**Omnidirectional soccer robot with its own camera**

**Who needs it and why**
- A university robot soccer team that plays in a small-size league.
- Its players must find the ball from their own viewpoint, without a camera over the field.

**Goals**
- Drive at 1.2 m/s in any direction while turning at 90° a second.
- Accelerate at 2 m/s² on carpet.
- See the ball on every side, also when it lies at the kicker.
- Kick a resting ball at 2 m/s or more, and be ready again within 1 s.
- Play for half an hour on one charge, at a mean draw of 20 W.

**Limits**
- Fits a 180 mm circle seen from above (league rule).
- At most 250 mm high, for the carrying case, and 1.6 kg.
- Passes 2 mm carpet seams.
- Survives bumps from other robots, taken as 10 g sideways.
- Indoor use only.

**Must work with**
- Golf ball, 43 mm and 46 g.
- The team's charger: eight NiMH cells in series (9.6 V), 1.8 A, barrel plug 5.5 x 2.1 mm.
- The field-side computer: commands at 433 MHz, live composite video at 2.4 GHz.

**Service**
- A damaged wheel is changed between matches with hand tools, without opening the body.

**Making and cost**
- Five robots a year.
- Made by a university workshop that cuts sheet and machines small metal pieces. There is no money for moulds, and students do the assembly.
- Middle price: cost matters, but less than lost matches.

The designer's answer:

**What the field asks of the drives**

I budget 1.3 kg. The pieces add up to about 1.4 kg, so I use 1.4 kg for loads. Accelerating at 2 m/s² takes 2.8 N. With three wheels 120° apart, the busiest wheel gives two thirds of that, 1.9 N. On a 40 mm wheel this is 0.038 N m.

Two driven wheels and a castor cannot move sideways, so the choice is between three and four omni wheels. The circle decides it. From the 90 mm radius I take 1.5 mm of margin, a 24.5 mm wheel, 10 mm for bracket and collar, and a 46 mm gear motor with encoder. That leaves 8 mm to the centre. Three encoders of 20 mm diameter need 5.8 mm there and four need 10 mm, so four would collide. A fourth drive would also add about 0.1 kg and take the room of a battery pack or the kicker.

The gear motor is 22 mm across and gives 0.07 N m at 690 rpm. The rim runs at 690/60 x π x 0.04 = 1.45 m/s. At a friction of 0.6, a wheel carrying 4.6 N slips at 0.055 N m, so the tread gives way before the motor passes its rating.

**Wheels that come off from outside**

Moulds do not pay for 15 wheels a year, so I buy double-row wheels with eight rollers each. A turned brass bush is pressed into each hub and locked to the motor's 4 mm shaft by a set screw. The wheel bays in the bottom plate reach in to 59 mm from the centre, and the set screw sits at 61.5 mm, so a key reaches it from below.

The wheel overhangs on the gear head's own bearings. They are rated for 50 N from the side and carry 4.6 N at rest. The outer rollers stand 27.5 mm from the gear head's face, so the maker has to confirm the rating at that distance. An outer bearing would need room beyond the wheel, and there is 1.5 mm.

**Two plates and six posts**

The body is two 2 mm plates of aluminium 5052, 36 mm apart on six milled posts of 6061. Three flats, 69 mm from the centre, lie between the wheels: one for the kicker and two for battery packs behind wall panels. Plates and panels are laser cut, which needs no tooling. They are anodised black; on the deck this matters, because the camera sees it.

The motors' undersides are 9 mm over the floor and the plate's top is at 8 mm. The bracket screws' heads hang lowest, 3 mm over the floor.

**A kicker that stores its energy**

A solenoid is the alternative. To give the ball 0.09 J in a 10 mm stroke, though, it has about 10 ms. If it turned a twentieth of its input into motion, it would draw 180 W, or 19 A at 9.6 V. That means a capacitor bank.

A spinning rotor gathers energy slowly instead. Two 10 mm brass bars, 69 mm long, run between aluminium discs of 31 mm. Their inertia is about 1.3 x 10⁻⁵ kg m². At 3,300 rpm they hold 0.8 J, and the bars' centres move at 3.6 m/s.

A small brushed motor on the deck drives the rotor by a round belt from 12 to 28.5 mm, about 2.4:1. With 0.011 N m at the rotor, run-up takes 1.3 x 10⁻⁵ x 346 / 0.011 = 0.4 s. The belt passes the deck through an open notch, so the deck can be fitted after the rotor. Left bare above the deck, it could draw fingers onto the motor's pulley, so a guard milled from acetal covers it there. Two screws hold the guard on the motor's bracket, and it ends 2.5 mm over the deck, which clears the head of a post's screw.

The stainless shaft runs in two 625 ball bearings, rated 670 N static. I estimate up to 500 N on the nearer one in an off-centre kick, still to be tested. Each bearing post has one screw at each end, and a spring pin in the bottom plate keeps it from turning. A wave washer takes up the end play. If the ball jams the rotor, a resettable fuse cuts the motor off.

**Seeing all round without moving parts**

A panning camera sees one sector at a time and needs another motor. I point a fixed board camera up at a mirror. A convex mirror would also work, but its polished face would be exposed to hands. A concave one keeps the face inside its rim.

The mirror is an ellipsoid with one focus in its rim plane, 197.5 mm up, and the other in the lens. From there the deck's edge at the kicker hides 24.5° from the vertical (69 mm out, 151.5 mm down). A ball at the spinning bars has its centre at about 29.5°, so most of it stays in view.

Three M3 rods on 30 mm standoffs carry a shelf, the camera and an acetal top disc. At 10 g the top adds about 5 N at 133 mm above the standoffs, and the shelf about 9 N at 27 mm. Shared by three rods with a section modulus of 1.34 mm³, that is about 230 MPa. Rods of class 8.8 yield at 640 MPa. The brass screws under the standoffs see more: (5 x 163 + 9 x 57)/3 = 440 N mm each, or 330 MPa if the standoffs' clamped faces take nothing. That joint isn't shown to hold; its preload has to be worked out, or steel screws of class 8.8 fitted, before release.

**Supply, boards and leads**

Two packs of four AA cells hold 9.6 V x 1.8 Ah = 17 Wh, or 0.86 h at 20 W. They stay in and charge through a barrel socket in one wall, with the switch off.

The main board stands on a milled acetal tray, which insulates it from the deck. The controller and the 433 MHz radio plug into it. The motor leads rise through a slot whose guarded opening, 20 x 9 mm, also passes their plugs. Motors, wheels, bearings, camera, radios and connectors are bought.

**Order of assembly and repair**

The wheel drives, the rotor and the packs go on the bottom plate, then the walls. The deck is built aside with tray, switch, kicker motor and standoffs, and closes the body with six screws. Then come the belt with its guard, boards, rods, shelf and camera, and last the disc with the mirror. The mirror is centred in the live picture before the nuts are locked.

A worn pack slides out sideways once its wall and two posts are off, which takes four screws.

**Check against the brief**

- 180 mm circle: met. The plates' arcs are 179 mm, because arcs of exactly 180 mm would leave nothing for cutting tolerance. The wheel hubs' rims end 88.9 mm from the centre, 0.6 mm inside the deck's edge, so bumps meet the deck first. With the drives 1 mm further out, the hubs would stand 0.4 mm proud of it. Plates and hubs are still gauged.
- Height: met, 225 mm at the mirror screw's tip against 250 mm.
- Mass: met, about 1.4 kg against 1.6 kg.
- Speed: reached at a full 9.6 V, not shown over the half hour. In the worst direction, 1.2 m/s plus 90° a second needs 1.33 m/s at the outer roller row, against 1.45 m/s. Speed falls with voltage, so below about 8.8 V it drops short; how late in a charge that happens is to be tested. Bridges and leads use up part of that 0.8 V. If the margin goes too early, the gear motors need a lower ratio than 19:1.
- Acceleration: the torque is there; grip on carpet is to be tested.
- Sight on every side: missed in four narrow strips. Each rod hides 3.4°, enough to cover a ball beyond about 0.7 m until the robot turns, and the 433 MHz aerial's wire hides 0.9°. The kicker motor's bracket and the belt's guard hide part of a ball at one end of the bars; how much has to be worked out, and both made lower if the camera loses the ball there. Question to the team, to be answered before release: is it enough that a turn of a few degrees uncovers a ball behind a rod or the wire?
- Kick at 2 m/s: to be tested.
- Ready within 1 s: 0.4 s calculated, to be tested.
- Half an hour of play: met, 0.86 h from full packs.
- Seams of 2 mm: the lowest screw heads clear them by 1 mm. Whether the wheels' 11.5 mm rollers climb them sideways is to be tested.
- Bumps of 10 g: the rods hold by calculation, the screws under their standoffs are open; the whole robot is to be tested.
- Charger and radio links: met by the chosen socket (5.5 x 2.1 mm, 3 A against 1.8 A) and modules (433 MHz and 2.4 GHz); radio range is to be tested.
- Wheel change: met, with one key from below.
- Cost: not costed; made and bought pieces have to be priced before release.
- Making: no piece of ours needs a mould. Whether the workshop can turn and polish the mirror's ellipsoid has to be tried on a sample.
- Indoor use: met; the boards lie open, and no sealing is asked for.

The weak spots come from my choices and stay open. The overhung wheels mean that the robot is set down, not dropped; in a hard fall the bracket screws take load only after the wheels have given 3 mm. The rotor runs open, and so does the belt's last stretch in front of the deck, so the robot is switched off before it is lifted. There is no separate stop button, and stopping when commands cease is left to the controller's software. Fingers can be caught there, so safe handling is missed. Before release a fixed guard must cover the belt's last stretch and leave the rotor open only towards the ball, and a cut-off that does not rely on the controller's software must stop the wheels and brake the rotor. The guard's reach has to be worked out against the view: a lip level with the deck that covers the bars' whole sweep, 78.5 mm out, would hide 27.4° instead of 24.5°, with the ball's centre at 29.5°. For the cut-off, what tells it that commands have ceased and how it brakes the motors have to be worked out. How fast the rotor then stops, and how much of the ball the guard hides, is to be tested. The model doesn't have the rotor's guard or the cut-off yet.

design.py (build123d, millimetres) builds the pieces and their assembly, and ends with product, the parts list, where each made piece names the folder of its shop programs. Its other words: bodies: what moves as one, the first standing still; joins: how the copies of a body hold; joints: a tree, each at 0 in the pose drawn; holds_by: the pair that keeps a setting, or hand, or load; couples: gears, screws, belts and cables; rolls: how it runs on the floor; cables: drawn only; order: each copy with the way it comes from, and how far; show: about six seconds of the product at work; along: threaded on before the wire is fixed; in_place: wound, tied or threaded where it sits; yearly: how many are made in a year; spec: the ratings, loads, sizes and flows of such a product; drives: what moves each axis. Part 1 of 3:

FILE: design.py
"""Omnidirectional small-size soccer robot: three omni wheels, a spinning kicker, and a camera under a concave mirror."""

import math

from build123d import *


# Threads: major diameter -> pitch, clearance hole, nut across flats, nut height
PITCH = {2: 0.4, 2.5: 0.45, 3: 0.5, 8: 0.75, 12: 0.5}
CLEAR = {2: 2.4, 2.5: 2.9, 3: 3.4}
NUT_AF = {2: 4, 3: 5.5, 8: 10}
NUT_H = {2: 1.6, 3: 2.4, 8: 2}
LOCK_NUT_H = 4
TAP_DEEP = 7.5  # blind M3 threads
DRILL_DEEP = 9.5  # their core holes
EDGE = 0.3  # lead-in chamfers

# Chassis. On each flat, "out" runs from the centre to the flat and "along" counter-clockwise along it.
BODY_D = 179  # leaves cutting tolerance in the league's 180
FLAT_OUT = 69
NEAR_SIDE, KICK_SIDE, FAR_SIDE = SIDES = (270, 30, 150)
WALL_SIDES = (NEAR_SIDE, FAR_SIDE)
PLATE_T = 2
FLOOR_GAP = 6
POST_H = 36
BASE_Z = FLOOR_GAP + PLATE_T
DECK_UNDER = BASE_Z + POST_H
DECK_Z = DECK_UNDER + PLATE_T
MID_Z = BASE_Z + POST_H / 2
POST_W = 10
POST_OUT = FLAT_OUT - POST_W / 2
POST_ALONG = 46.5
PANEL_W = 2 * POST_ALONG + POST_W
PANEL_H = 39
PANEL_T = 1.5
STUD_L, STUD_FLANGE_D, STUD_FLANGE_H = 16, 4.5, 1  # weld studs behind the panels
STUD_RECESS_D, STUD_RECESS_DEEP = 5, 1.5
BAY_W, BAY_OUT, BAY_R = 45, 59, 3  # wheel bays in the bottom plate, deep enough to pass the set screw's key
LEAD_SLOTS, LEAD_SLOT_L, LEAD_SLOT_W = ((-47, -6), (28, -9)), 22, 11  # ways of the motor leads and the battery leads through the deck
GUARD_T, GUARD_LIP = 1, 2  # edge guard in these slots
CHASSIS_SCREW_L = 8

# Omni wheels, bought complete
WHEEL_ANGLES = LEFT, RIGHT, REAR = (210, 330, 90)
WHEEL_TURN = {LEFT: 25, RIGHT: 57, REAR: 45}
WHEEL_D = 40
AXLE_Z = WHEEL_D / 2
HUB_OUT, HUB_L, HUB_D = 64, 24.5, 16
HUB_RECESS_D, HUB_RECESS_DEEP = 14, 0.5
ROLLERS_A_ROW = 4
ROWS = ((6, 45), (17.5, 0))  # place along the hub, and stagger
ROW_W = 10
FORK_D = 38.5
SPOKE_T = 2.6
FORK_GAP = 16.6
ROLLER_D, ROLLER_L, ROLLER_BORE = 11.5, 16, 2.1
ROLLER_OUT = (WHEEL_D - ROLLER_D) / 2
ROLLER_END_R = math.sqrt(WHEEL_D**2 - ROLLER_L**2) / 2 - ROLLER_OUT
SEAM_W, SEAM_DEEP = 0.4, 0.15  # seams round the rollers and the radio's case
PIN_D, PIN_L = 2, 21
HUB_BORE = 8
BUSH_D, BUSH_MOUTH = HUB_BORE + 0.05, 0.8  # knurled and pressed in
COLLAR_D, COLLAR_L = 11, 6.5
SET_SCREW_L, SET_SCREW_AT = 4, -2.5

# Gear motors and their brackets
MOTOR_OUT = 54
MOTOR_D, GEAR_L, MOTOR_L, ENCODER_L = 22, 18, 24, 4
BOSS_D, BOSS_H = 12, 2
SHAFT_D, SHAFT_FLAT, SHAFT_L, FLAT_L = 4, 3.5, 15, 12
FACE_PCD, FACE_TAP_DEEP, FACE_SCREW_L = 17, 4, 6
OUTLET_W, OUTLET_TOP = 6, 17  # where the lead leaves the encoder
BRACKET_W, BRACKET_TOP, BRACKET_R = 34, 14, 6
BRACKET_FOOT = AXLE_Z - BASE_Z
BRACKET_WALL, BRACKET_SKIRT = 3, 4
BRACKET_MID = (BRACKET_WALL - BRACKET_SKIRT) / 2
BRACKET_SCREWS = (-13.5, 13.5)
MOTOR_ROOM_D = MOTOR_D + 0.4
BOSS_SEAT_D = BOSS_D + 0.05
FACE_HOLES = [(x * FACE_PCD / 2 / math.sqrt(2), y * FACE_PCD / 2 / math.sqrt(2)) for x, y in ((1, 1), (-1, 1), (-1, -1), (1, -1))]

# Kicker rotor between the plates
ROTOR_OUT = 63
BEARING_POST_W, BEARING_POST_T = 19, 8
POST_TAP_DEEP, POST_DRILL_DEEP = 7, 8  # these threads stop short of the bearing's seat
BEARING_D, BEARING_BORE, BEARING_W = 16, 5, 5  # ball bearing 625, 670 N static
BEARING_INNER_D, BEARING_OUTER_BORE, BEARING_RELIEF_D = 8.5, 9, 12
BEARING_SEAT_D = BEARING_D + 0.01  # H7: the posts slide onto the outer rings by hand
WAVE_D, WAVE_BORE, WAVE_T, WAVE_H = 15.6, 12.8, 0.2, 0.9  # wave washer behind the near bearing: 1.9 high when free, 20 N as fitted
DOWEL_OUT, DOWEL_D, DOWEL_L, DOWEL_WALL, DOWEL_SLOT = 57, 2, 10, 0.4, 0.24  # spring pins ISO 8752 keep the posts from turning
DOWEL_DEEP = DOWEL_L - PLATE_T + 1
POST_FACE = POST_ALONG - POST_W / 2
SEAT_DEEP = BEARING_W + WAVE_H
BEARING_AT = NEAR_SHOULDER, FAR_SHOULDER = (POST_FACE, POST_FACE + WAVE_H)  # the washer holds the far bearing on the floor of its seat
ROTOR_SHAFT_D, DISC_BORE, COLLAR_PLAY = 8, 7, 0.2  # the shaft's thick middle lies between the discs
JOURNAL_D, JOURNAL_L = BEARING_BORE + 0.005, BEARING_W  # k5
PRESS, SLIP = 0.03, 0.04
DISC_D, DISC_T, PULLEY_DISC_T = 31, 4, 6
DISC_FACE = POST_FACE - 2
BAR_D = 10
BAR_OUT = (DISC_D - BAR_D) / 2  # the bars sweep level with the discs' rims
BAR_FROM, BAR_TO = DISC_T - DISC_FACE, DISC_FACE - PULLEY_DISC_T
BAR_L = BAR_TO - BAR_FROM
BAR_SCREW_L, BAR_TAP_DEEP, BAR_DRILL_DEEP = 12, 9.5, 11.5
SINK_D = 6.72  # head of ISO 10642 M3
BELT_D, GROOVE_W = 2, 2.4
BELT_ALONG = DISC_FACE - PULLEY_DISC_T / 2
BELT_ON_DISC_D, BELT_ON_PULLEY_D = 28.5, 12
BELT_NOTCH_W, BELT_NOTCH_OUT = 6, 42

# Kicker motor on the deck
KICK_MOTOR_OUT, KICK_MOTOR_Z, KICK_MOTOR_ALONG = 50, DECK_Z + 15, 27
KICK_MOTOR_D, KICK_CAN_L, KICK_CAP_L = 22, 24, 6
KICK_BOSS_D, KICK_SHAFT_D, KICK_SHAFT_L, KICK_SHAFT_FLAT, KICK_FLAT_L = 7, 3, 16, 2.5, 8
KICK_FACE_SCREWS = (-7, 7)
KICK_TABS, KICK_TAB_L = (-7, 7), 3
KICK_BRACKET_FROM, KICK_BRACKET_TO, KICK_BRACKET_H, KICK_BRACKET_T = 39, 68, 30, 6
KICK_BRACKET_SCREWS = (42.5, 64)
KICK_FOOT = KICK_MOTOR_Z - DECK_Z
KICK_SEAT_D = KICK_BOSS_D + 0.05
HEAD_RECESS_D, HEAD_RECESS_DEEP = 5, 3.2
PULLEY_D, PULLEY_L, PULLEY_TOP, PULLEY_SCREW_AT = 14, 9.5, 7, 4  # its end and its set screw, from the groove
BELT_GUARD_L, BELT_GUARD_T, BELT_GUARD_TOP, BELT_GUARD_R = 19, 1.5, 2.5, 3
BELT_GUARD_GAP, BELT_GUARD_PLAY = 2.5, 0.3  # over the deck, where it clears a post screw's head, and beside the bracket
BELT_SPAN = math.hypot(ROTOR_OUT - KICK_MOTOR_OUT, KICK_MOTOR_Z - MID_Z)
BELT_LEAN = math.degrees(math.atan2(MID_Z - KICK_MOTOR_Z, KICK_MOTOR_OUT - ROTOR_OUT))

# Battery packs of four IEC HR6 cells, their straps and the main switch
CELL_D, PACK_L = 14.5, 52
PACK_W = 2 * CELL_D
PACK_OUT = 54
PACK_PAD_L, PACK_PAD_W, PACK_PAD_T, PAD_SQUEEZE = 44, 14, 2, 0.6  # foam clamps the pack
STRAP_T, STRAP_R, STRAP_W = 1.5, 1.5, 18
PACK_PLAY = 0.5
STRAP_INSIDE = PACK_L + 2 * PACK_PLAY
STRAP_H = PACK_W + PACK_PAD_T - PAD_SQUEEZE
STRAP_L, STRAP_SCREW = 79, 34.5
STRAP_TAB_W, STRAP_TAB_H = 24, 12
STRAP_TAB_OUT = PACK_W / 2 + PACK_PLAY
XT_W, XT_H, XT_WALL, XT_KEY = 10.2, 5.2, 0.7, 1.4  # XT30 plug and socket
XT_END, XT_SEAM, XT_NOSE, XT_PITCH, XT_AT = 10.5, -3.5, 6, 5, -22
SWITCH_OUT, SWITCH_ALONG = 55.5, -34.8
SWITCH_EASE = 0.2  # the cut-out is longer in a panel over 1.5
SWITCH_L = 21  # rim length, in front of the panel
SWITCH_W = 15  # rim width
SWITCH_RIM = 2  # rim thickness
SWITCH_CUT_L = 19.2  # cut-out length
SWITCH_CUT_W = 13  # cut-out width
SWITCH_PANEL_MIN = 0.8  # thinnest panel
SWITCH_PANEL_MAX = 2.5  # thickest panel
SWITCH_DEPTH = 12.5  # body depth behind the panel's front, without the tabs
SWITCH_TILT = 10  # tilt of the rocker to either side
SWITCH_TAB_W = 4.8  # width of the push-on tabs
SWITCH_TAB_L = 7.5  # length of the tabs
SWITCH_TABS = [[0, 0], [7, 0]]  # tabs' places, x and y

# Charging socket in the far wall, for a barrel plug 5.5 x 2.1 of IEC 60130-10
JACK_ALONG, JACK_Z = 34.5, 30
JACK_D, JACK_FLATS, JACK_L, JACK_PLAY = 8, 7.3, 12, 0.2
JACK_FLANGE_D, JACK_FLANGE_H = 10, 1.5
JACK_MOUTH, JACK_PIN, JACK_DEEP = 5.7, 2, 9.5
JACK_TAGS, JACK_TAG = (0, -2.6), (1.6, 0.3, 5)  # y of the centre pin's tag and the sleeve's; their width, thickness and length
PANEL_Z = DECK_Z - PANEL_H / 2

# Board tray and boards
TRAY_X, TRAY_Y = (-39, 18), (-68.5, 45)
TRAY_T, TRAY_H, TRAY_BOSS_D, TRAY_R = 2.5, 5, 6, 1
TRAY_EAR, TRAY_EAR_R = (-38, 32), 4.5  # keeps the rear screw and its nut clear of the board
TRAY_SCREWS = ((-35, -65), (14, -65), TRAY_EAR)
BOARD_T, BOARD_HOLE, BOARD_SCREW_L = 1.6, 2.7, 8
BOARD_X, BOARD_Y = (-33.5, 17.5), (-61, 44.5)
BOARD_SCREWS = [(x, y) for x in (-30, 14) for y in (-57.5, 41)]
BOARD_Z = DECK_Z + TRAY_H
BOARD_TOP = BOARD_Z + BOARD_T
GRID, POST_SQUARE, PIN_DRILL = 2.54, 0.64, 1  # 0.1 inch pin strips
CONTACT = POST_SQUARE - 0.04  # a socket's springs grip the pin
SOCKET_H, HEADER_H, MATING_L, TAIL_L = 5.7, 2.5, 4, 3
STACK_Z = BOARD_TOP + SOCKET_H + HEADER_H
CPU_AT, CPU_W, CPU_L = (-3.75, -37), 42.5, 46
CPU_FRONT = -24.5
STRIP_PINS = 12
STRIPS = ((-GRID / 2, -7 * GRID, 0), (7 * GRID, 0, 90), (0, 7 * GRID, 0), (-7 * GRID, 0, 90))  # the front one is offset, as a key
PROBE_ROWS, PROBE_DRILL = ((6 * GRID, 0, 90), (-6 * GRID, 0, 90)), 0.7  # a second row of pads beside each side strip
RADIO_AT, RADIO_W, RADIO_L, RADIO_H = (2.5, 18.5), 30, 45, 6.5
RADIO_SEAM_Z, RADIO_TABS = 1.5, 9
RADIO_PINS = 4
RADIO_STRIPS = ((-6.5, -20), (-6.5, 20))
MOTOR_SOCKETS = [(-27.5, y) for y in (-5, 12, 29)]  # 2 x 3 box headers, DIN 41651
BOX_L, BOX_W, BOX_H, BOX_FLOOR = 15.2, 8.9, 8.9, 2.4
MOTOR_PLUG_L, MOTOR_PLUG_W, MOTOR_PLUG_H = 12.6, 6.2, 10.5
XH_PITCH, XH_DEEP, XH_H, XH_BACK, XH_PIN_Z, XH_PLUG_END = 2.5, 9.2, 6.1, 3.2, 3.1, 11  # JST XH, side entry
XH_X = BOARD_X[1] - XH_DEEP
BATTERY_SOCKET, KICKER_SOCKET, VIDEO_SOCKET = (-9, 4), (3, 2), (14, 3)  # y and poles
AERIAL_AT, AERIAL_D, AERIAL_TAIL = (-18, 40), 0.8, 1
AERIAL_LEGS, AERIAL_LEAN, AERIAL_R, AERIAL_TURN = (12, 80, 66), 14, 20, 10
MARKER_D, MARKER_L, MARKER_FLAG, MARKER_LEAN = 4.2, 8, 8, 25
SLEEVE_D, SLEEVE_BORE, SLEEVE_L, SLEEVE_LEAN = 2.8, 1.4, 12, 38

# Mast
MAST_R, MAST_ANGLES = 50, (210, 330, 90)
STANDOFF_L, STANDOFF_AF, STANDOFF_DEEP = 30, 5, 10
ROD_L, ROD_TOP = 145, 213
SHELF_Z, SHELF_R = 92, 6
SHELF_TOP = SHELF_Z + PLATE_T
TOP_DISC_Z, TOP_DISC_D, TOP_DISC_T = 207, 110, 3

# Video transmitter and camera
VIDEO_TURN, VIDEO_L, VIDEO_W, VIDEO_H, VIDEO_R = -30, 45, 36, 15, 2
VIDEO_PAD_L, VIDEO_PAD_W, VIDEO_PAD_T = 36, 28, 2  # foam tape
VIDEO_Z = SHELF_TOP + VIDEO_PAD_T
VIDEO_PORT_AT, VIDEO_PORT_L, VIDEO_PORT_W, VIDEO_PORT_H = (25.2, 13), 6.4, 10, 7
PH_PITCH, PH_POLES, PH_W, PH_L, PH_H, PH_KEY = 2, 3, 4.5, 7.8, 6.8, 1.6  # JST PH housing on the camera's lead
RF_AT, RF_D, RF_H, RF_BORE, RF_PLUG_W = (4, 5), 4, 1.5, 2.4, 3.5  # MMCX socket in the case's far end (y and z) and its plug
RF_SOCKET = Pos(-VIDEO_L / 2 - RF_H, *RF_AT) * Rot(0, -90, 0)
DIPOLE_AT, DIPOLE_FOOT_D, DIPOLE_FOOT_H, DIPOLE_RISE = (-21, -28), 5, 6, 22
DIPOLE_SLEEVE_D, DIPOLE_SLEEVE_L, DIPOLE_WHIP_D, DIPOLE_WHIP_L = 3.4, 28, 2, 26  # each a quarter wave at 2.4 GHz, shortened by its sheath
CAMERA_TURN, CAMERA_Z, CAMERA_W, CAMERA_HOLES = 30, 117.5, 40, 35
CAMERA_TOP = CAMERA_Z + BOARD_T
CAMERA_STUD_L, CAMERA_STUD_TOP = 45, 136
HOLDER_W, HOLDER_BASE_H, HOLDER_H = 15.6, 8.5, 15
LENS_D, LENS_RIM_D, LENS_RIM_H, LENS_L, LENS_TOP = 12, 14, 3.5, 18, 146  # M12 x 0.5 board lens
GLASS_D, GLASS_T = 8, 2
FOCUS_SCREW_L, FOCUS_SCREW_H = 3, 12  # locks the focus
FOCUS_SCREW = Pos(0, LENS_D / 2, FOCUS_SCREW_H) * Rot(-90, 0, 0)
CAMERA_PLUG_AT, CAMERA_PLUG_L, CAMERA_PLUG_W, CAMERA_PLUG_H = 15.5, 7, 4.5, 8

# Mirror: an ellipsoid with one focus in the plane of its rim and the other in the lens
MIRROR_D, MIRROR_H, MIRROR_NECK_D, MIRROR_LIP = 30, 9.5, 14, 0.6
MIRROR_WAIST = (11.6, 5.6)
MIRROR_MOUTH_D = 28.4
MIRROR_SINK_D, MIRROR_HEAD_D = 6.3, 5.5  # flush ISO 2009 head: it hides 23 degrees about the vertical, less than the deck does
MIRROR_Z = TOP_DISC_Z - MIRROR_H
MIRROR_C = (MIRROR_Z - (LENS_TOP - GLASS_T)) / 2
MIRROR_A = MIRROR_MOUTH_D / 4 + math.hypot(MIRROR_MOUTH_D / 4, MIRROR_C)
MIRROR_B = math.sqrt(MIRROR_A**2 - MIRROR_C**2)
MIRROR_SCREW_L, MIRROR_HOLE = 20, 3.2  # a close hole centres the mirror over the lens

UP = (Align.CENTER, Align.CENTER, Align.MIN)
DOWN = (Align.CENTER, Align.CENTER, Align.MAX)
FLIP = Rot(180, 0, 0)
OUTWARD = Location(Plane.YZ)  # z points out, y up
ALONG = Rot(-90, 0, 0) * Rot(0, 0, 180)  # z points along the flat, y up, x in


def side(angle, out, along=0, z=0):
    """A place measured from the flat or wheel at that angle."""
    return Rot(0, 0, angle) * Pos(out, along, z)


def plan(angle, out, along=0):
    """The same place, as x and y."""
    return tuple(side(angle, out, along).position)[:2]


def row_of(count, pitch):
    return [(k - (count - 1) / 2) * pitch for k in range(count)]


def mirror_depth(radius):
    """Height of the mirror's face over its rim."""
    return MIRROR_A * math.sqrt(1 - (radius / MIRROR_B) ** 2) - MIRROR_C


def strip_pins(at, strips, count):
    """Where the pins of each strip stand on a board."""
    places = [Pos(*at) * Pos(x, y) * Rot(0, 0, turn) for x, y, turn in strips]
    return [[tuple((place * Pos(p, 0)).position)[:2] for p in row_of(count, GRID)] for place in places]


POST_HOLES = [plan(a, POST_OUT, s * POST_ALONG) for a in SIDES for s in (-1, 1)]
BRACKET_HOLES = [plan(a, MOTOR_OUT + BRACKET_MID, t) for a in WHEEL_ANGLES for t in BRACKET_SCREWS]
STRAP_HOLES = [plan(a, PACK_OUT, s * STRAP_SCREW) for a in WALL_SIDES for s in (-1, 1)]
DOWEL_HOLES = [plan(KICK_SIDE, DOWEL_OUT, s * POST_ALONG) for s in (-1, 1)]
MAST_HOLES = [plan(a, MAST_R) for a in MAST_ANGLES]
KICK_HOLES = [plan(KICK_SIDE, out, KICK_MOTOR_ALONG + KICK_BRACKET_T / 2) for out in KICK_BRACKET_SCREWS]
CAMERA_STUDS = [plan(CAMERA_TURN + a, CAMERA_HOLES / 2, CAMERA_HOLES / 2) for a in (0, 90, 180, 270)]
CPU_PINS = strip_pins(CPU_AT, STRIPS, STRIP_PINS)
CPU_OWN_PINS = [[(CPU_AT[0] - x, y - CPU_AT[1]) for x, y in row] for row in CPU_PINS]  # that board lies solder side up
PROBE_PADS = strip_pins((0, 0), PROBE_ROWS, STRIP_PINS)
RADIO_PIN_ROWS = strip_pins(RADIO_AT, [(x, y, 0) for x, y in RADIO_STRIPS], RADIO_PINS)
BOX_PINS = [(x, y) for y in row_of(3, -GRID) for x in row_of(2, GRID)]


def tapped_hole(d, thread, core):
    """A blind thread and its core hole, at the current locations."""
    Cylinder(d / 2, thread, align=DOWN, mode=Mode.SUBTRACT)
    Cylinder((d - PITCH[d]) / 2, core, align=DOWN, mode=Mode.SUBTRACT)


def plate_outline():
    """A disc with three flats."""
    with BuildSketch(mode=Mode.PRIVATE) as outline:
        Circle(BODY_D / 2)
        RegularPolygon(FLAT_OUT, len(SIDES), major_radius=False, rotation=REAR, mode=Mode.INTERSECT)
    return outline.sketch


# ---- Chassis


def make_bottom_plate():
    with BuildPart() as plate:
        extrude(plate_outline(), amount=PLATE_T)
        with BuildSketch():  # wheel bays
            with Locations(*[side(a, BAY_OUT) for a in WHEEL_ANGLES]):
                RectangleRounded(BODY_D / 2, BAY_W, BAY_R, align=(Align.MIN, Align.CENTER))
        extrude(amount=PLATE_T, mode=Mode.SUBTRACT)
        with Locations(*POST_HOLES, *BRACKET_HOLES, *STRAP_HOLES):
            Hole(CLEAR[3] / 2)
        with Locations(*DOWEL_HOLES):
            Hole(DOWEL_D / 2)
    return plate.part


def make_deck_plate():
    with BuildPart() as deck:
        extrude(plate_outline(), amount=PLATE_T)
        with BuildSketch():
            with Locations(*LEAD_SLOTS):
                SlotOverall(LEAD_SLOT_L, LEAD_SLOT_W, rotation=90)
            with Locations(side(KICK_SIDE, FLAT_OUT, BELT_ALONG)):  # notch for the belt
                SlotOverall(2 * (FLAT_OUT - BELT_NOTCH_OUT), BELT_NOTCH_W)
            with Locations(side(FAR_SIDE, SWITCH_OUT, SWITCH_ALONG)):  # cut-out of the switch
                Rectangle(SWITCH_CUT_L + SWITCH_EASE, SWITCH_CUT_W)
        extrude(amount=PLATE_T, mode=Mode.SUBTRACT)
        with Locations(*POST_HOLES, *MAST_HOLES, *TRAY_SCREWS, *KICK_HOLES):
            Hole(CLEAR[3] / 2)
        with Locations(*BOARD_SCREWS):  # room for the tips of the board's screws
            Hole(CLEAR[3] / 2)
    return deck.part


def make_edge_guard():
    with BuildPart() as guard:
        with BuildSketch(Plane.XY.offset(-GUARD_T), Plane.XY.offset(PLATE_T)):
            SlotOverall(LEAD_SLOT_L + 2 * GUARD_LIP, LEAD_SLOT_W + 2 * GUARD_LIP, rotation=90)
        extrude(amount=GUARD_T)
        with BuildSketch():
            SlotOverall(LEAD_SLOT_L, LEAD_SLOT_W, rotation=90)
        extrude(amount=PLATE_T)
        with BuildSketch(Plane.XY.offset(-GUARD_T)):
            SlotOverall(LEAD_SLOT_L - 2 * GUARD_T, LEAD_SLOT_W - 2 * GUARD_T, rotation=90)
        extrude(amount=PLATE_T + 2 * GUARD_T, mode=Mode.SUBTRACT)
    return guard.part


def make_wall_panel():
    with BuildPart() as panel:
        with BuildSketch():
            RectangleRounded(PANEL_W, PANEL_H, 0.5)
        extrude(amount=PANEL_T)
    return panel.part


def make_socket_panel():
    with BuildPart() as panel:
        add(make_wall_panel())
        with BuildSketch(Plane.XY.shift_origin((JACK_ALONG, JACK_Z - PANEL_Z, 0))):  # two flats keep the socket from turning
            Circle((JACK_D + JACK_PLAY) / 2)
            Rectangle(2 * JACK_D, JACK_FLATS + JACK_PLAY, mode=Mode.INTERSECT)
        extrude(amount=PANEL_T, mode=Mode.SUBTRACT)
    return panel.part


def make_corner_post():
    with BuildPart() as post:
        Box(POST_H, POST_W, POST_W, align=DOWN)
        CounterBoreHole(CLEAR[3] / 2, STUD_RECESS_D / 2, STUD_RECESS_DEEP)  # for the panel's stud
        with Locations(*[Location((s * POST_H / 2, 0, -POST_W / 2), (0, s * 90, 0)) for s in (-1, 1)]):
            tapped_hole(3, TAP_DEEP, DRILL_DEEP)
    return post.part


def make_bearing_post():
    with BuildPart() as post:
        Box(POST_H, BEARING_POST_W, BEARING_POST_T, align=DOWN)
        CounterBoreHole(BEARING_RELIEF_D / 2, BEARING_SEAT_D / 2, SEAT_DEEP)  # seat of bearing 625
        chamfer(post.faces().sort_by(Axis.Z)[-1].edges().filter_by(GeomType.CIRCLE), EDGE)
        with Locations(*[Location((s * POST_H / 2, 0, -POST_W / 2), (0, s * 90, 0)) for s in (-1, 1)]):  # both ends alike
            with Locations((0, POST_OUT - ROTOR_OUT)):
                tapped_hole(3, POST_TAP_DEEP, POST_DRILL_DEEP)
            with Locations((0, DOWEL_OUT - ROTOR_OUT)):
                Cylinder(DOWEL_D / 2, DOWEL_DEEP, align=DOWN, mode=Mode.SUBTRACT)
    return post.part


# ---- Wheel drives


def make_motor_bracket():
    with BuildPart() as bracket:
        with BuildSketch(Plane.XY.offset(-BRACKET_SKIRT)) as outline:
            with Locations((0, -BRACKET_FOOT)):
                Rectangle(BRACKET_W, BRACKET_FOOT + BRACKET_TOP, align=(Align.CENTER, Align.MIN))
            fillet(outline.vertices().group_by(Axis.Y)[-1], BRACKET_R)
        extrude(amount=BRACKET_SKIRT + BRACKET_WALL)
        Cylinder(MOTOR_ROOM_D / 2, BRACKET_SKIRT, align=DOWN, mode=Mode.SUBTRACT)
        Hole(BOSS_SEAT_D / 2)  # centres the gear head
        chamfer([e for e in bracket.edges().filter_by(GeomType.CIRCLE).group_by(Axis.Z)[1] if e.radius < FACE_PCD / 2], EDGE)
        with Locations(*FACE_HOLES):
            Hole(CLEAR[2.5] / 2)
        with Locations(*[Location((x, -BRACKET_FOOT, BRACKET_MID), (90, 0, 0)) for x in BRACKET_SCREWS]):
            tapped_hole(3, TAP_DEEP, DRILL_DEEP)
    return bracket.part


def make_wheel_gearbox():
    with BuildPart() as box:
        Cylinder(MOTOR_D / 2, GEAR_L, align=DOWN)
        chamfer(box.edges().filter_by(GeomType.CIRCLE), 0.4)
        Cylinder(BOSS_D / 2, BOSS_H, align=UP)
        with Locations(*FACE_HOLES):
            Hole(2.5 / 2, FACE_TAP_DEEP)
        Hole(SHAFT_D / 2 + 0.05, FACE_TAP_DEEP)
    return box.part


def make_wheel_motor():
    with BuildPart() as motor:
        with Locations((0, 0, -GEAR_L)):
            Cylinder(MOTOR_D / 2, MOTOR_L, align=DOWN)
        chamfer(motor.edges().filter_by(GeomType.CIRCLE), 0.4)
    return motor.part


def make_wheel_encoder():
    with BuildPart() as encoder:
        with BuildSketch(Plane.XY.offset(-GEAR_L - MOTOR_L)):
            Circle(MOTOR_D / 2 - 1)
            Rectangle(OUTLET_W, OUTLET_TOP, align=(Align.CENTER, Align.MIN))  # outlet of the lead
        extrude(amount=-ENCODER_L)
    return encoder.part


def make_wheel_shaft():
    with BuildPart() as shaft:
        with Locations((0, 0, SHAFT_L)):
            Cylinder(SHAFT_D / 2, SHAFT_L + FACE_TAP_DEEP, align=DOWN)
        chamfer(shaft.edges().group_by(Axis.Z)[-1], 0.4)
        with Locations((SHAFT_FLAT, 0, SHAFT_L)):
            Box(SHAFT_D, SHAFT_D, FLAT_L, align=DOWN, mode=Mode.SUBTRACT)
    return shaft.part


def fork_row():
    """One row of forked spokes, rounded to stay inside the rollers' rim."""
    with BuildPart(mode=Mode.PRIVATE) as row:
        with BuildSketch():
            with PolarLocations(0, ROLLERS_A_ROW, 45):
                Rectangle((FORK_GAP + SPOKE_T) / math.sqrt(2), SPOKE_T, align=(Align.MIN, Align.CENTER))
            with PolarLocations(0, ROLLERS_A_ROW):
                with Locations(*[(FORK_GAP / 2, s * (FORK_GAP + SPOKE_T) / 2) for s in (-1, 1)]):
                    Rectangle(FORK_D / 2, SPOKE_T, align=(Align.MIN, Align.CENTER))
        extrude(amount=ROW_W, both=True)
        with BuildSketch(Plane.XZ) as rim:
            Rectangle(FORK_D / 2, ROW_W, align=(Align.MIN, Align.CENTER))
            fillet(rim.vertices().group_by(Axis.X)[-1], 0.4 * ROW_W)
        revolve(axis=Axis.Z, mode=Mode.INTERSECT)
    return row.part


def roller_places():
    """The middle of each roller on the carrier, z along its pin."""
    return [Pos(0, 0, z) * Rot(0, 0, stagger + k * 360 / ROLLERS_A_ROW) * Pos(ROLLER_OUT, 0, 0) * Rot(90, 0, 0) for z, stagger in ROWS for k in range(ROLLERS_A_ROW)]


def make_omni_wheel_carrier():
    row = fork_row()
    with BuildPart() as carrier:
        Cylinder(HUB_D / 2, HUB_L, align=UP)
        with Locations((0, 0, HUB_L)):  # a rim stands round the hub's face
            Cylinder(HUB_RECESS_D / 2, HUB_RECESS_DEEP, align=DOWN, mode=Mode.SUBTRACT)
        with Locations(*[Location((0, 0, z), (0, 0, stagger)) for z, stagger in ROWS]):
            add(row)
        Hole(HUB_BORE / 2)
        chamfer([e for e in carrier.edges().group_by(Axis.Z)[0] if e.radius < HUB_D / 3], 0.5)
        with Locations(*roller_places()):
            Cylinder(PIN_D / 2, FORK_GAP + 2 * SPOKE_T + 1, mode=Mode.SUBTRACT)
    return carrier.part


def make_omni_roller():
    with BuildPart() as roller:
        with BuildSketch(Plane.XZ):
            with BuildLine():
                flank = ThreePointArc((ROLLER_END_R, -ROLLER_L / 2), (ROLLER_D / 2, 0), (ROLLER_END_R, ROLLER_L / 2))  # an arc of the wheel's rim
                Polyline(flank @ 1, (ROLLER_BORE / 2, ROLLER_L / 2), (ROLLER_BORE / 2, -ROLLER_L / 2), flank @ 0)
            make_face()
            with Locations((ROLLER_D / 2, 0)):  # seam
                Rectangle(2 * SEAM_DEEP, SEAM_W, mode=Mode.SUBTRACT)
        revolve(axis=Axis.Z)
    return roller.part


def make_hub_bush():
    with BuildPart() as bush:
        Cylinder(BUSH_D / 2, HUB_L, align=UP)
        Cylinder(COLLAR_D / 2, COLLAR_L, align=DOWN)
        Hole(SHAFT_D / 2)
        rims = bush.edges().filter_by(GeomType.CIRCLE).group_by(Axis.Z)
        chamfer(rims[-1].sort_by(SortBy.RADIUS)[0], BUSH_MOUTH)
        rims = bush.edges().filter_by(GeomType.CIRCLE).group_by(Axis.Z)
        chamfer([rims[-1].sort_by(SortBy.RADIUS)[-1], *rims[0]], EDGE)
        with Locations(Location((0, 0, SET_SCREW_AT), (0, 90, 0))):  # set screw
            Cylinder(3 / 2, COLLAR_D, align=UP, mode=Mode.SUBTRACT)
    return bush.part


# ---- Kicker


def belt_groove(middle_d, z):
    """Section of a round-bottomed groove for the belt."""
    with BuildSketch(mode=Mode.PRIVATE) as groove:
        with Locations(((middle_d - BELT_D) / 2, z)):
            SlotOverall(4 * GROOVE_W, GROOVE_W, align=(Align.MIN, Align.CENTER))
    return Plane.XZ * groove.sketch


def make_kicker_shaft():
    with BuildPart() as shaft:
        Cylinder(JOURNAL_D / 2, FAR_SHOULDER + JOURNAL_L, align=UP)
        Cylinder(JOURNAL_D / 2, NEAR_SHOULDER + JOURNAL_L, align=DOWN)
        Cylinder((DISC_BORE + PRESS) / 2, FAR_SHOULDER, align=UP)
        Cylinder((DISC_BORE - SLIP) / 2, NEAR_SHOULDER, align=DOWN)
        with Locations((0, 0, BAR_TO)):
            Cylinder(ROTOR_SHAFT_D / 2, BAR_L - COLLAR_PLAY, align=DOWN)
        rims = shaft.edges().filter_by(GeomType.CIRCLE).group_by(Axis.Z)
        chamfer([rims[k].sort_by(SortBy.RADIUS)[-1] for k in (0, 1, -2, -1)], EDGE)
    return shaft.part


def kicker_disc(thickness):
    with BuildPart(mode=Mode.PRIVATE) as disc:
        Cylinder(DISC_D / 2, thickness, align=DOWN)
        Hole(DISC_BORE / 2)
        chamfer(disc.edges().filter_by(GeomType.CIRCLE), EDGE)
        with PolarLocations(BAR_OUT, 2):
            CounterSinkHole(CLEAR[3] / 2, SINK_D / 2, counter_sink_angle=90)
    return disc.part


def make_kicker_disc():
    with BuildPart() as disc:
        add(kicker_disc(DISC_T))
    return disc.part


def make_kicker_pulley_disc():
    with BuildPart() as disc:
        add(kicker_disc(PULLEY_DISC_T))
        revolve(belt_groove(BELT_ON_DISC_D, -PULLEY_DISC_T / 2), Axis.Z, mode=Mode.SUBTRACT)
    return disc.part


def make_kicker_bar():
    with BuildPart() as bar:
        Cylinder(BAR_D / 2, BAR_L, align=UP)
        chamfer(bar.edges().filter_by(GeomType.CIRCLE), EDGE)
        with Locations(FLIP, Pos(0, 0, BAR_L)):
            tapped_hole(3, BAR_TAP_DEEP, BAR_DRILL_DEEP)
    return bar.part


def make_motor_pulley():
    with BuildPart() as pulley:
        with Locations((0, 0, PULLEY_TOP)):
            Cylinder(PULLEY_D / 2, PULLEY_L, align=DOWN)
        Hole(KICK_SHAFT_D / 2)
        chamfer(pulley.edges().filter_by(GeomType.CIRCLE), EDGE)
        revolve(belt_groove(BELT_ON_PULLEY_D, 0), Axis.Z, mode=Mode.SUBTRACT)
        with Locations(Location((0, 0, PULLEY_SCREW_AT), (0, 90, 0))):  # set screw
            Cylinder(3 / 2, PULLEY_D, align=UP, mode=Mode.SUBTRACT)
    return pulley.part


def make_kicker_bracket():
    with BuildPart() as bracket:
        with Locations((KICK_MOTOR_OUT - KICK_BRACKET_TO, -KICK_FOOT)):
            Box(KICK_BRACKET_TO - KICK_BRACKET_FROM, KICK_BRACKET_H, KICK_BRACKET_T, align=Align.MIN)
        Hole(KICK_SEAT_D / 2)  # centres the motor
        with Locations(*[(0, y, KICK_BRACKET_T) for y in KICK_FACE_SCREWS]):
            CounterBoreHole(CLEAR[2.5] / 2, HEAD_RECESS_D / 2, HEAD_RECESS_DEEP)
        ends = ((-KICK_FOOT, 90), (KICK_BRACKET_H - KICK_FOOT, -90))  # the deck's screws below, the belt guard's above
        with Locations(*[Location((KICK_MOTOR_OUT - out, y, KICK_BRACKET_T / 2), (turn, 0, 0)) for out in KICK_BRACKET_SCREWS for y, turn in ends]):
            tapped_hole(3, TAP_DEEP, DRILL_DEEP)
    return bracket.part


def make_belt_guard():
    """Covers the belt and its pulley above the deck, and hangs on the kicker bracket's top."""
    width, height, top = FLAT_OUT - KICK_BRACKET_FROM, KICK_BRACKET_H - BELT_GUARD_GAP, KICK_BRACKET_H - KICK_FOOT
    front, foot = KICK_MOTOR_OUT - FLAT_OUT, top - height
    with BuildPart() as guard:
        with Locations((front, foot, 0)):
            Box(width, height + BELT_GUARD_TOP, BELT_GUARD_L, align=Align.MIN)
            Box(width, height, KICK_BRACKET_T + BELT_GUARD_PLAY, align=Align.MIN, mode=Mode.SUBTRACT)  # room for the bracket
        with BuildSketch() as pocket:
            with Locations((front + BELT_GUARD_T, foot)):
                Rectangle(width - 2 * BELT_GUARD_T, height, align=Align.MIN)
            fillet(pocket.vertices().group_by(Axis.Y)[-1], BELT_GUARD_R)
        extrude(amount=BELT_GUARD_L - BELT_GUARD_T, mode=Mode.SUBTRACT)
        with Locations(*[Location((KICK_MOTOR_OUT - out, top + BELT_GUARD_TOP, KICK_BRACKET_T / 2), (-90, 0, 0)) for out in KICK_BRACKET_SCREWS]):
            Cylinder(CLEAR[3] / 2, BELT_GUARD_TOP, align=DOWN, mode=Mode.SUBTRACT)
    return guard.part


def make_kicker_motor():
    with BuildPart() as can:
        Cylinder(KICK_MOTOR_D / 2, KICK_CAN_L, align=DOWN)
        fillet(can.edges().group_by(Axis.Z)[-1], 0.8)
        Cylinder(KICK_BOSS_D / 2, BOSS_H, align=UP)
        with Locations(*[(0, y) for y in KICK_FACE_SCREWS]):
            Hole(2.5 / 2, FACE_TAP_DEEP)
        Hole(KICK_SHAFT_D / 2 + 0.05, FACE_TAP_DEEP)
    return can.part


def make_kicker_motor_cap():
    with BuildPart() as cap:
        with Locations((0, 0, -KICK_CAN_L)):
            Cylinder(KICK_MOTOR_D / 2, KICK_CAP_L, align=DOWN)
        fillet(cap.edges().group_by(Axis.Z)[0], 1.5)
        with Locations((0, 0, -KICK_CAN_L - KICK_CAP_L)):
            Cylinder(KICK_BOSS_D / 2, BOSS_H, align=DOWN)  # rear bearing
            with Locations(*[(0, y) for y in KICK_TABS]):
                Box(2, 0.5, KICK_TAB_L, align=DOWN)  # terminals
    return cap.part


def make_kicker_motor_shaft():
    with BuildPart() as shaft:
        with Locations((0, 0, KICK_SHAFT_L)):
            Cylinder(KICK_SHAFT_D / 2, KICK_SHAFT_L + FACE_TAP_DEEP, align=DOWN)
        chamfer(shaft.edges().group_by(Axis.Z)[-1], 0.2)
        with Locations((KICK_SHAFT_FLAT, 0, KICK_SHAFT_L)):
            Box(KICK_SHAFT_D, KICK_SHAFT_D, KICK_FLAT_L, align=DOWN, mode=Mode.SUBTRACT)
    return shaft.part


def make_kicker_belt():
    r1, r2 = BELT_ON_PULLEY_D / 2, BELT_ON_DISC_D / 2
    a = math.asin((r1 - r2) / BELT_SPAN)  # slope of the runs
    top1, top2 = (r1 * math.sin(a), r1 * math.cos(a)), (BELT_SPAN + r2 * math.sin(a), r2 * math.cos(a))
    with BuildPart() as belt:
        with BuildLine() as middle:
            Line(top1, top2)
            ThreePointArc(top2, (BELT_SPAN + r2, 0), (top2[0], -top2[1]))
            Line((top2[0], -top2[1]), (top1[0], -top1[1]))
            ThreePointArc((top1[0], -top1[1]), (-r1, 0), top1)
        with BuildSketch(Plane(origin=(*top1, 0), z_dir=(math.cos(a), -math.sin(a), 0))):
            Circle(BELT_D / 2)
        sweep(path=middle.wire())
    return belt.part


# ---- Supply


def make_battery_pack():
    with BuildPart() as pack:
        with BuildSketch(Plane.XZ):
            RectangleRounded(PACK_W, PACK_W, CELL_D / 2, align=(Align.CENTER, Align.MIN))
        extrude(amount=PACK_L / 2, both=True)
    return pack.part


def xt_section(inset):
    """The keyed section of an XT30 housing."""
    with BuildSketch(mode=Mode.PRIVATE) as section:
        with Locations((0, XT_H / 2)):
            Rectangle(XT_W - 2 * inset, XT_H - 2 * inset)
        chamfer(section.vertices().group_by(Axis.X)[0], XT_KEY - 0.6 * inset)
    return Plane.XZ.offset(-XT_SEAM) * section.sketch


def make_pack_plug():
    with BuildPart() as plug:
        extrude(xt_section(0), amount=XT_SEAM - XT_END)
        extrude(xt_section(XT_WALL), amount=-XT_NOSE, mode=Mode.SUBTRACT)
    return plug.part


def make_pack_socket():
    with BuildPart() as socket:
        extrude(xt_section(0), amount=XT_SEAM + XT_END)
        extrude(xt_section(XT_WALL - PRESS / 2), amount=-XT_NOSE)
    return socket.part


def make_battery_pad():
    with BuildPart() as pad:
        Box(PACK_PAD_W, PACK_PAD_L, PACK_PAD_T, align=UP)
    return pad.part


def make_battery_strap():
    leg, top, mid_r = (STRAP_INSIDE + STRAP_T) / 2, STRAP_H + STRAP_T / 2, STRAP_R + STRAP_T / 2
    with BuildPart() as strap:
        with BuildSketch(Plane.YZ):
            with BuildLine():
                FilletPolyline((-STRAP_L / 2, STRAP_T / 2), (-leg, STRAP_T / 2), (-leg, top), (leg, top), (leg, STRAP_T / 2), (STRAP_L / 2, STRAP_T / 2), radius=mid_r)
            trace(line_width=STRAP_T)
        extrude(amount=STRAP_W / 2, both=True)
        with BuildSketch(Plane.XZ):  # a tab holds the pack against the wall
            with BuildLine():
                FilletPolyline((0, top), (-STRAP_TAB_OUT - STRAP_T / 2, top), (-STRAP_TAB_OUT - STRAP_T / 2, STRAP_H - STRAP_TAB_H), radius=mid_r)
            trace(line_width=STRAP_T)
        extrude(amount=STRAP_TAB_W / 2, both=True)
        with Locations((0, -STRAP_SCREW), (0, STRAP_SCREW)):
            Hole(CLEAR[3] / 2)
    return strap.part


def make_switch_housing():
    with BuildPart() as housing:
        with Locations((0, 0, SWITCH_RIM / 2)):
            Box(SWITCH_L, SWITCH_W, SWITCH_RIM)
        fillet(housing.edges().filter_by(Axis.Z), 1)
        chamfer(housing.faces().sort_by(Axis.Z)[-1].edges(), 0.5)
        with Locations((0, 0, -SWITCH_DEPTH / 2)):
            Box(SWITCH_CUT_L - 0.3, SWITCH_CUT_W - 0.3, SWITCH_DEPTH)
        with BuildSketch(Plane.XZ):  # snap wedges at both ends; their slopes take every panel thickness
            end = SWITCH_CUT_L / 2 - 0.2
            Polygon((end, -SWITCH_PANEL_MIN), (end + 0.75, -SWITCH_PANEL_MAX - 0.4), (end, -SWITCH_DEPTH * 0.65), align=None)
            mirror(about=Plane.YZ)
        extrude(amount=SWITCH_CUT_W * 0.22, both=True)
        with Locations((0, 0, -2.5 - SWITCH_L / 10)):  # well for the rocker
            Box(SWITCH_CUT_L - 2.3, SWITCH_CUT_W - 1.7, SWITCH_L, align=(Align.CENTER, Align.CENTER, Align.MIN), mode=Mode.SUBTRACT)
        with Locations(Location((0, 0, SWITCH_RIM / 2), (90, 0, 0))):
            Cylinder(0.65, SWITCH_CUT_W - 0.8, mode=Mode.SUBTRACT)  # the rocker's pivots snap in here
        with Locations(*[(x, y, -SWITCH_DEPTH - SWITCH_TAB_L / 2) for x, y in SWITCH_TABS]):
            Box(0.8, SWITCH_TAB_W, SWITCH_TAB_L)
        with Locations(*[Location((x, y, -SWITCH_DEPTH - SWITCH_TAB_L * 0.6), (0, 90, 0)) for x, y in SWITCH_TABS]):
            Cylinder(SWITCH_TAB_W / 7, 2, mode=Mode.SUBTRACT)
    return housing.part


def make_switch_rocker():
    r, slope = SWITCH_CUT_L / 2 - 1.3, math.tan(math.radians(SWITCH_TILT))
    top = SWITCH_RIM / 2 + 0.3  # height of the V's bottom above the pivot
    with BuildPart() as level:
        with BuildSketch(Plane.XZ):
            Circle(r)
            Polygon((0, top), (r, top + r * slope), (r, -2), (-r, -2), (-r, top + r * slope), align=None, mode=Mode.INTERSECT)
        extrude(amount=SWITCH_CUT_W / 2 - 1, both=True)
        with Locations(Location((0, 0, 0), (90, 0, 0))):
            Cylinder(0.6, SWITCH_CUT_W - 0.9)
        with BuildSketch(Plane(Location((0.55 * r, 0, top + 0.55 * r * slope), (0, -SWITCH_TILT, 0)))):
            Rectangle(r * 0.4, 0.6)  # I: on
        extrude(amount=-0.2, mode=Mode.SUBTRACT)
        with BuildSketch(Plane(Location((-0.55 * r, 0, top + 0.55 * r * slope), (0, SWITCH_TILT, 0)))):
            Circle(r * 0.2)  # O: off
            Circle(r * 0.2 - 0.5, mode=Mode.SUBTRACT)
        extrude(amount=-0.2, mode=Mode.SUBTRACT)
    with BuildPart() as rocker:
        with Locations(Location((0, 0, SWITCH_RIM / 2), (0, -SWITCH_TILT, 0))):
            add(level.part)
    return rocker.part


def make_charging_socket():
    with BuildPart() as socket:
        Cylinder(JACK_D / 2, JACK_L, align=DOWN)
        Box(JACK_D, JACK_FLATS, JACK_L, align=DOWN, mode=Mode.INTERSECT)
        Cylinder(JACK_FLANGE_D / 2, JACK_FLANGE_H, align=UP)
        chamfer(socket.edges().group_by(Axis.Z)[-1], 0.5)
        with Locations((0, 0, JACK_FLANGE_H - JACK_DEEP)):
            Cylinder(JACK_MOUTH / 2, JACK_DEEP, align=UP, mode=Mode.SUBTRACT)
            Cylinder(JACK_PIN / 2, JACK_DEEP - 1, align=UP)
        with Locations(*[(0, y, -JACK_L) for y in JACK_TAGS]):
            Box(*JACK_TAG, align=DOWN)
    return socket.part


# ---- Electronics


def make_board_tray():
    with BuildPart() as tray:
        with BuildSketch() as outline:
            with Locations((TRAY_X[0], TRAY_Y[0])):
                RectangleRounded(TRAY_X[1] - TRAY_X[0], TRAY_Y[1] - TRAY_Y[0], TRAY_R, align=Align.MIN)
            with Locations(TRAY_EAR):
                Circle(TRAY_EAR_R)
            fillet(outline.vertices().sort_by_distance((*TRAY_EAR, 0))[:2], TRAY_EAR_R)
        extrude(amount=TRAY_T)
        with Locations(*BOARD_SCREWS):
            Cylinder(TRAY_BOSS_D / 2, TRAY_H, align=UP)
            Hole(2.5 / 2)
        with Locations(*TRAY_SCREWS):
            Hole(CLEAR[3] / 2)
    return tray.part


def make_main_board():
    with BuildPart() as board:
        with BuildSketch():
            with Locations((BOARD_X[0], BOARD_Y[0])):
                Rectangle(BOARD_X[1] - BOARD_X[0], BOARD_Y[1] - BOARD_Y[0], align=Align.MIN)
            with Locations(*BOARD_SCREWS):
                Circle(BOARD_HOLE / 2, mode=Mode.SUBTRACT)
            with Locations(*sum(CPU_PINS + RADIO_PIN_ROWS, []), AERIAL_AT):
                Circle(PIN_DRILL / 2, mode=Mode.SUBTRACT)
            with Locations(*[(x + u, y + v) for x, y in MOTOR_SOCKETS for u, v in BOX_PINS]):
                Circle(PIN_DRILL / 2, mode=Mode.SUBTRACT)
            with Locations(*[(XH_X, y + v) for y, poles in (BATTERY_SOCKET, KICKER_SOCKET, VIDEO_SOCKET) for v in row_of(poles, XH_PITCH)]):
                Circle(PIN_DRILL / 2, mode=Mode.SUBTRACT)
        extrude(amount=BOARD_T)
    return board.part


def make_controller_board():
    with BuildPart() as board:
        with BuildSketch():
            with Locations((0, CPU_FRONT)):
                Rectangle(CPU_W, CPU_L, align=(Align.CENTER, Align.MIN))
            with Locations(*sum(CPU_OWN_PINS, [])):
                Circle(PIN_DRILL / 2, mode=Mode.SUBTRACT)
            with Locations(*sum(PROBE_PADS, [])):
                Circle(PROBE_DRILL / 2, mode=Mode.SUBTRACT)
        extrude(amount=BOARD_T)
    return board.part


def socket_strip(count):
    with BuildPart(mode=Mode.PRIVATE) as strip:
        with GridLocations(GRID, 1, count, 1):
            Box(GRID - 0.3, GRID, SOCKET_H, align=UP)
            Box(POST_SQUARE, POST_SQUARE, TAIL_L, align=DOWN)
        Box(count * GRID, GRID - 0.6, SOCKET_H, align=UP)
        with Locations(*[(x, 0, SOCKET_H) for x in row_of(count, GRID)]):
            Box(CONTACT, CONTACT, MATING_L + 0.5, align=DOWN, mode=Mode.SUBTRACT)
    return strip.part


def make_controller_socket():
    with BuildPart() as socket:
        add(socket_strip(STRIP_PINS))
    return socket.part


def make_radio_socket():
    with BuildPart() as socket:
        add(socket_strip(RADIO_PINS))
    return socket.part


def make_controller_header():
    with BuildPart() as header:
        Box(STRIP_PINS * GRID, GRID - 0.6, HEADER_H, align=DOWN)
        with GridLocations(GRID, 1, STRIP_PINS, 1):
            Box(GRID - 0.3, GRID, HEADER_H, align=DOWN)
            Box(POST_SQUARE, POST_SQUARE, HEADER_H + MATING_L, align=DOWN)
            Box(POST_SQUARE, POST_SQUARE, TAIL_L, align=UP)
    return header.part


def make_command_radio():
    with BuildPart() as radio:
        Box(RADIO_W, RADIO_L, RADIO_H, align=UP)
        fillet(radio.faces().sort_by(Axis.Z)[-1].edges(), 0.5)
        with BuildSketch(Plane.XY.offset(RADIO_SEAM_Z)):  # seam between the can and its board
            Rectangle(RADIO_W, RADIO_L)
            Rectangle(RADIO_W - 2 * SEAM_DEEP, RADIO_L - 2 * SEAM_DEEP, mode=Mode.SUBTRACT)
        extrude(amount=SEAM_W, mode=Mode.SUBTRACT)
        with GridLocations(GRID, RADIO_L, RADIO_TABS, 2):  # solder notches along both ends
            Cylinder(PIN_DRILL / 2, RADIO_SEAM_Z, align=UP, mode=Mode.SUBTRACT)
        with Locations(*RADIO_STRIPS):
            Box(RADIO_PINS * GRID, GRID, HEADER_H, align=DOWN)
            with GridLocations(GRID, 1, RADIO_PINS, 1):
                Box(POST_SQUARE, POST_SQUARE, HEADER_H + MATING_L, align=DOWN)
    return radio.part


def make_motor_socket():
    with BuildPart() as socket:
        Box(BOX_W, BOX_L, BOX_H, align=UP)
        with Locations((0, 0, BOX_FLOOR)):
            Box(MOTOR_PLUG_W + 0.2, MOTOR_PLUG_L + 0.2, BOX_H, align=UP, mode=Mode.SUBTRACT)
            with Locations((-BOX_W / 2, 0)):
                Box(BOX_W / 2, 4.2, BOX_H, align=UP, mode=Mode.SUBTRACT)  # keyway
        with Locations(*[(x, y, -TAIL_L) for x, y in BOX_PINS]):
            Box(POST_SQUARE, POST_SQUARE, TAIL_L + BOX_FLOOR + 5, align=UP)
    return socket.part


def make_motor_plug():
    with BuildPart() as plug:
        Box(MOTOR_PLUG_W, MOTOR_PLUG_L, MOTOR_PLUG_H, align=UP)
        chamfer(plug.faces().sort_by(Axis.Z)[-1].edges(), 0.5)
        with Locations((-MOTOR_PLUG_W / 2, 0)):
            Box(1.6, 3.8, 5, align=UP)  # key
        with Locations(*BOX_PINS):
            Box(CONTACT, CONTACT, 5.5, align=UP, mode=Mode.SUBTRACT)
    return plug.part


def xh_socket(poles):
    width, start = (poles + 1) * XH_PITCH, (Align.MIN, Align.CENTER, Align.MIN)
    with BuildPart(mode=Mode.PRIVATE) as socket:
        with Locations((XH_BACK - 1, 0, 0)):
            Box(XH_DEEP - XH_BACK + 1, width, XH_H, align=start)
        with Locations((XH_BACK, 0, 0.8)):
            Box(XH_DEEP, width - 1.6, XH_H - 1.6, align=start, mode=Mode.SUBTRACT)
            Box(XH_DEEP, 1.6, XH_H, align=start, mode=Mode.SUBTRACT)  # keyway
        with Locations(*[(-POST_SQUARE / 2, y, XH_PIN_Z) for y in row_of(poles, XH_PITCH)]):
            Box(XH_DEEP - 1, POST_SQUARE, POST_SQUARE, align=(Align.MIN, Align.CENTER, Align.CENTER))
            Box(POST_SQUARE, POST_SQUARE, XH_PIN_Z + TAIL_L, align=(Align.MIN, Align.CENTER, Align.MAX))
    return socket.part


def xh_plug(poles):
    start = (Align.MIN, Align.CENTER, Align.MIN)
    with BuildPart(mode=Mode.PRIVATE) as plug:
        with Locations((XH_BACK, 0, 0.9)):
            Box(XH_PLUG_END - XH_BACK, (poles + 1) * XH_PITCH - 1.8, XH_H - 1.8, align=start)
            Box(XH_PLUG_END - XH_BACK, 1.4, XH_H - 1, align=start)  # key
        with Locations(*[(0, y, XH_PIN_Z) for y in row_of(poles, XH_PITCH)]):
            Box(XH_DEEP - 1, CONTACT, CONTACT, align=(Align.MIN, Align.CENTER, Align.CENTER), mode=Mode.SUBTRACT)
    return plug.part


def make_battery_socket():
    return xh_socket(BATTERY_SOCKET[1])


def make_battery_plug():
    return xh_plug(BATTERY_SOCKET[1])

def make_kicker_socket():
    return xh_socket(KICKER_SOCKET[1])


def make_kicker_plug():
    return xh_plug(KICKER_SOCKET[1])


def make_video_socket():
    return xh_socket(VIDEO_SOCKET[1])


def make_video_plug():
    return xh_plug(VIDEO_SOCKET[1])


def make_aerial():
    lean = math.radians(AERIAL_LEAN)
    foot, slant, tip = AERIAL_LEGS
    knee = (-slant * math.sin(lean), foot + slant * math.cos(lean))
    with BuildPart() as aerial:
        with BuildLine(Plane.XZ) as wire:
            FilletPolyline((0, 0), (0, foot), knee, (knee[0], knee[1] + tip), radius=AERIAL_R)
        with BuildSketch():
            Circle(AERIAL_D / 2)
        sweep(path=wire.wire())
    return aerial.part


def make_cable_marker():
    with BuildPart() as marker:
        with BuildSketch(Plane.YZ):
            Circle(MARKER_D / 2)
            Rectangle(0.5, MARKER_FLAG, align=(Align.CENTER, Align.MIN))
            Circle(MARKER_D / 2 - 0.5, mode=Mode.SUBTRACT)
        extrude(amount=MARKER_L / 2, both=True)
    return marker.part


def make_shrink_sleeve():
    return ring(SLEEVE_D, SLEEVE_BORE, SLEEVE_L)


# ---- Mast


def make_mast_standoff():
    with BuildPart() as standoff:
        Cylinder(0.59 * STANDOFF_AF, STANDOFF_L, align=UP)
        chamfer(standoff.edges().filter_by(GeomType.CIRCLE), 0.4)
        with BuildSketch():
            RegularPolygon(STANDOFF_AF / 2, 6, major_radius=False)
        extrude(amount=STANDOFF_L, mode=Mode.INTERSECT)
        with Locations((0, 0, 0), (0, 0, STANDOFF_L)):
            Hole(3 / 2, STANDOFF_DEEP)
    return standoff.part


def make_camera_shelf():
    with BuildPart() as shelf:
        with BuildSketch() as outline:
            RegularPolygon(MAST_R / 2 + SHELF_R, len(MAST_ANGLES), major_radius=False, rotation=REAR)
            fillet(outline.vertices(), SHELF_R)
        extrude(amount=PLATE_T)
        with Locations(*MAST_HOLES):
            Hole(CLEAR[3] / 2)
        with Locations(*CAMERA_STUDS, DIPOLE_AT):  # tapped M2
            Hole(2 / 2)
    return shelf.part


def make_transmitter_pad():
    with BuildPart() as pad:
        Box(VIDEO_PAD_L, VIDEO_PAD_W, VIDEO_PAD_T, align=UP)
    return pad.part


def make_video_transmitter():
    with BuildPart() as case:
        Box(VIDEO_L, VIDEO_W, VIDEO_H, align=UP)
        fillet(case.edges().filter_by(Axis.Z) + case.faces().sort_by(Axis.Z)[-1].edges(), VIDEO_R)
        with BuildSketch():  # rim of the lid
            RectangleRounded(VIDEO_L + 0.4, VIDEO_W + 1.6, VIDEO_R)
        extrude(amount=0.8)
        with Locations((*VIDEO_PORT_AT, VIDEO_H - 1)):  # socket for the camera's lead; the supply leads leave its underside
            Box(VIDEO_PORT_L, VIDEO_PORT_W, VIDEO_PORT_H, align=DOWN)
            Box(PH_W - PRESS, PH_L - PRESS, PH_H / 2, align=DOWN, mode=Mode.SUBTRACT)
            Box(VIDEO_PORT_L / 2, PH_KEY + 0.2, PH_H / 2, align=(Align.MIN, Align.CENTER, Align.MAX), mode=Mode.SUBTRACT)  # keyway
        with Locations(RF_SOCKET):
            Cylinder(RF_D / 2, RF_H, align=DOWN)
            Cylinder((RF_BORE - PRESS) / 2, 2 * RF_H, align=DOWN, mode=Mode.SUBTRACT)
    return case.part


def make_transmitter_plug():
    with BuildPart() as plug:
        Box(PH_W, PH_L, PH_H)
        chamfer(plug.faces().sort_by(Axis.Z)[-1].edges(), EDGE)
        with Locations((PH_W / 2, 0)):
            Box(1, PH_KEY, PH_H - 1)  # key
        with Locations(*[(0, y, PH_H / 2) for y in row_of(PH_POLES, PH_PITCH)]):  # the wires' ways in
            Box(1.5, 1.5, 0.5, align=DOWN, mode=Mode.SUBTRACT)
    return plug.part


def make_video_aerial():
    with BuildPart() as aerial:
        Cylinder(DIPOLE_FOOT_D / 2, DIPOLE_FOOT_H, align=UP)  # insulates the dipole from the shelf
        chamfer(aerial.edges().group_by(Axis.Z)[-1], 0.5)
        Cylinder(2 / 2, PLATE_T, align=DOWN)
        with Locations(Location((0, 0, DIPOLE_FOOT_H / 2), (0, 90 - DIPOLE_RISE, 0))):
            Cylinder(DIPOLE_SLEEVE_D / 2, DIPOLE_SLEEVE_L, align=UP)
            Cylinder(DIPOLE_WHIP_D / 2, DIPOLE_SLEEVE_L + DIPOLE_WHIP_L, align=UP)
    return aerial.part


def make_aerial_plug():
    with BuildPart() as plug:
        Box(RF_PLUG_W, RF_PLUG_W, RF_PLUG_W, align=UP)
        chamfer(plug.faces().sort_by(Axis.Z)[-1].edges(), EDGE)
        Cylinder(RF_BORE / 2, 2 * RF_H - 0.5, align=DOWN)
    return plug.part


def make_camera_board():
    with BuildPart() as board:
        with BuildSketch():
            RectangleRounded(CAMERA_W, CAMERA_W, 1.5)
            with GridLocations(CAMERA_HOLES, CAMERA_HOLES, 2, 2):
                Circle(CLEAR[2] / 2, mode=Mode.SUBTRACT)
        extrude(amount=BOARD_T)
        with BuildSketch(Plane.XY.offset(BOARD_T)):  # rows of chip parts
            with Locations(*[side(a, out) for a in (90, 180, 270) for out in (12, 17)]):
                with GridLocations(1, 4, 1, 6):
                    Rectangle(3, 1.6)
        extrude(amount=1.2)
    return board.part


def make_lens_holder():
    with BuildPart() as holder:
        Box(HOLDER_W, HOLDER_W, HOLDER_BASE_H, align=UP)
        chamfer(holder.edges().filter_by(Axis.Z), 0.5)
        Cylinder(HOLDER_W / 2 - 0.1, HOLDER_H, align=UP)
        Hole(LENS_D / 2)
        with Locations(FOCUS_SCREW):
            Cylinder(2 / 2, 2 * FOCUS_SCREW_L, mode=Mode.SUBTRACT)
    return holder.part


def make_lens_barrel():
    with BuildPart() as barrel:
        Cylinder(LENS_RIM_D / 2, LENS_RIM_H, align=DOWN)
        chamfer(barrel.edges().filter_by(GeomType.CIRCLE), EDGE)
        Cylinder(LENS_D / 2, LENS_L, align=DOWN)
        CounterBoreHole(GLASS_D / 2 - 1, GLASS_D / 2, GLASS_T)
    return barrel.part
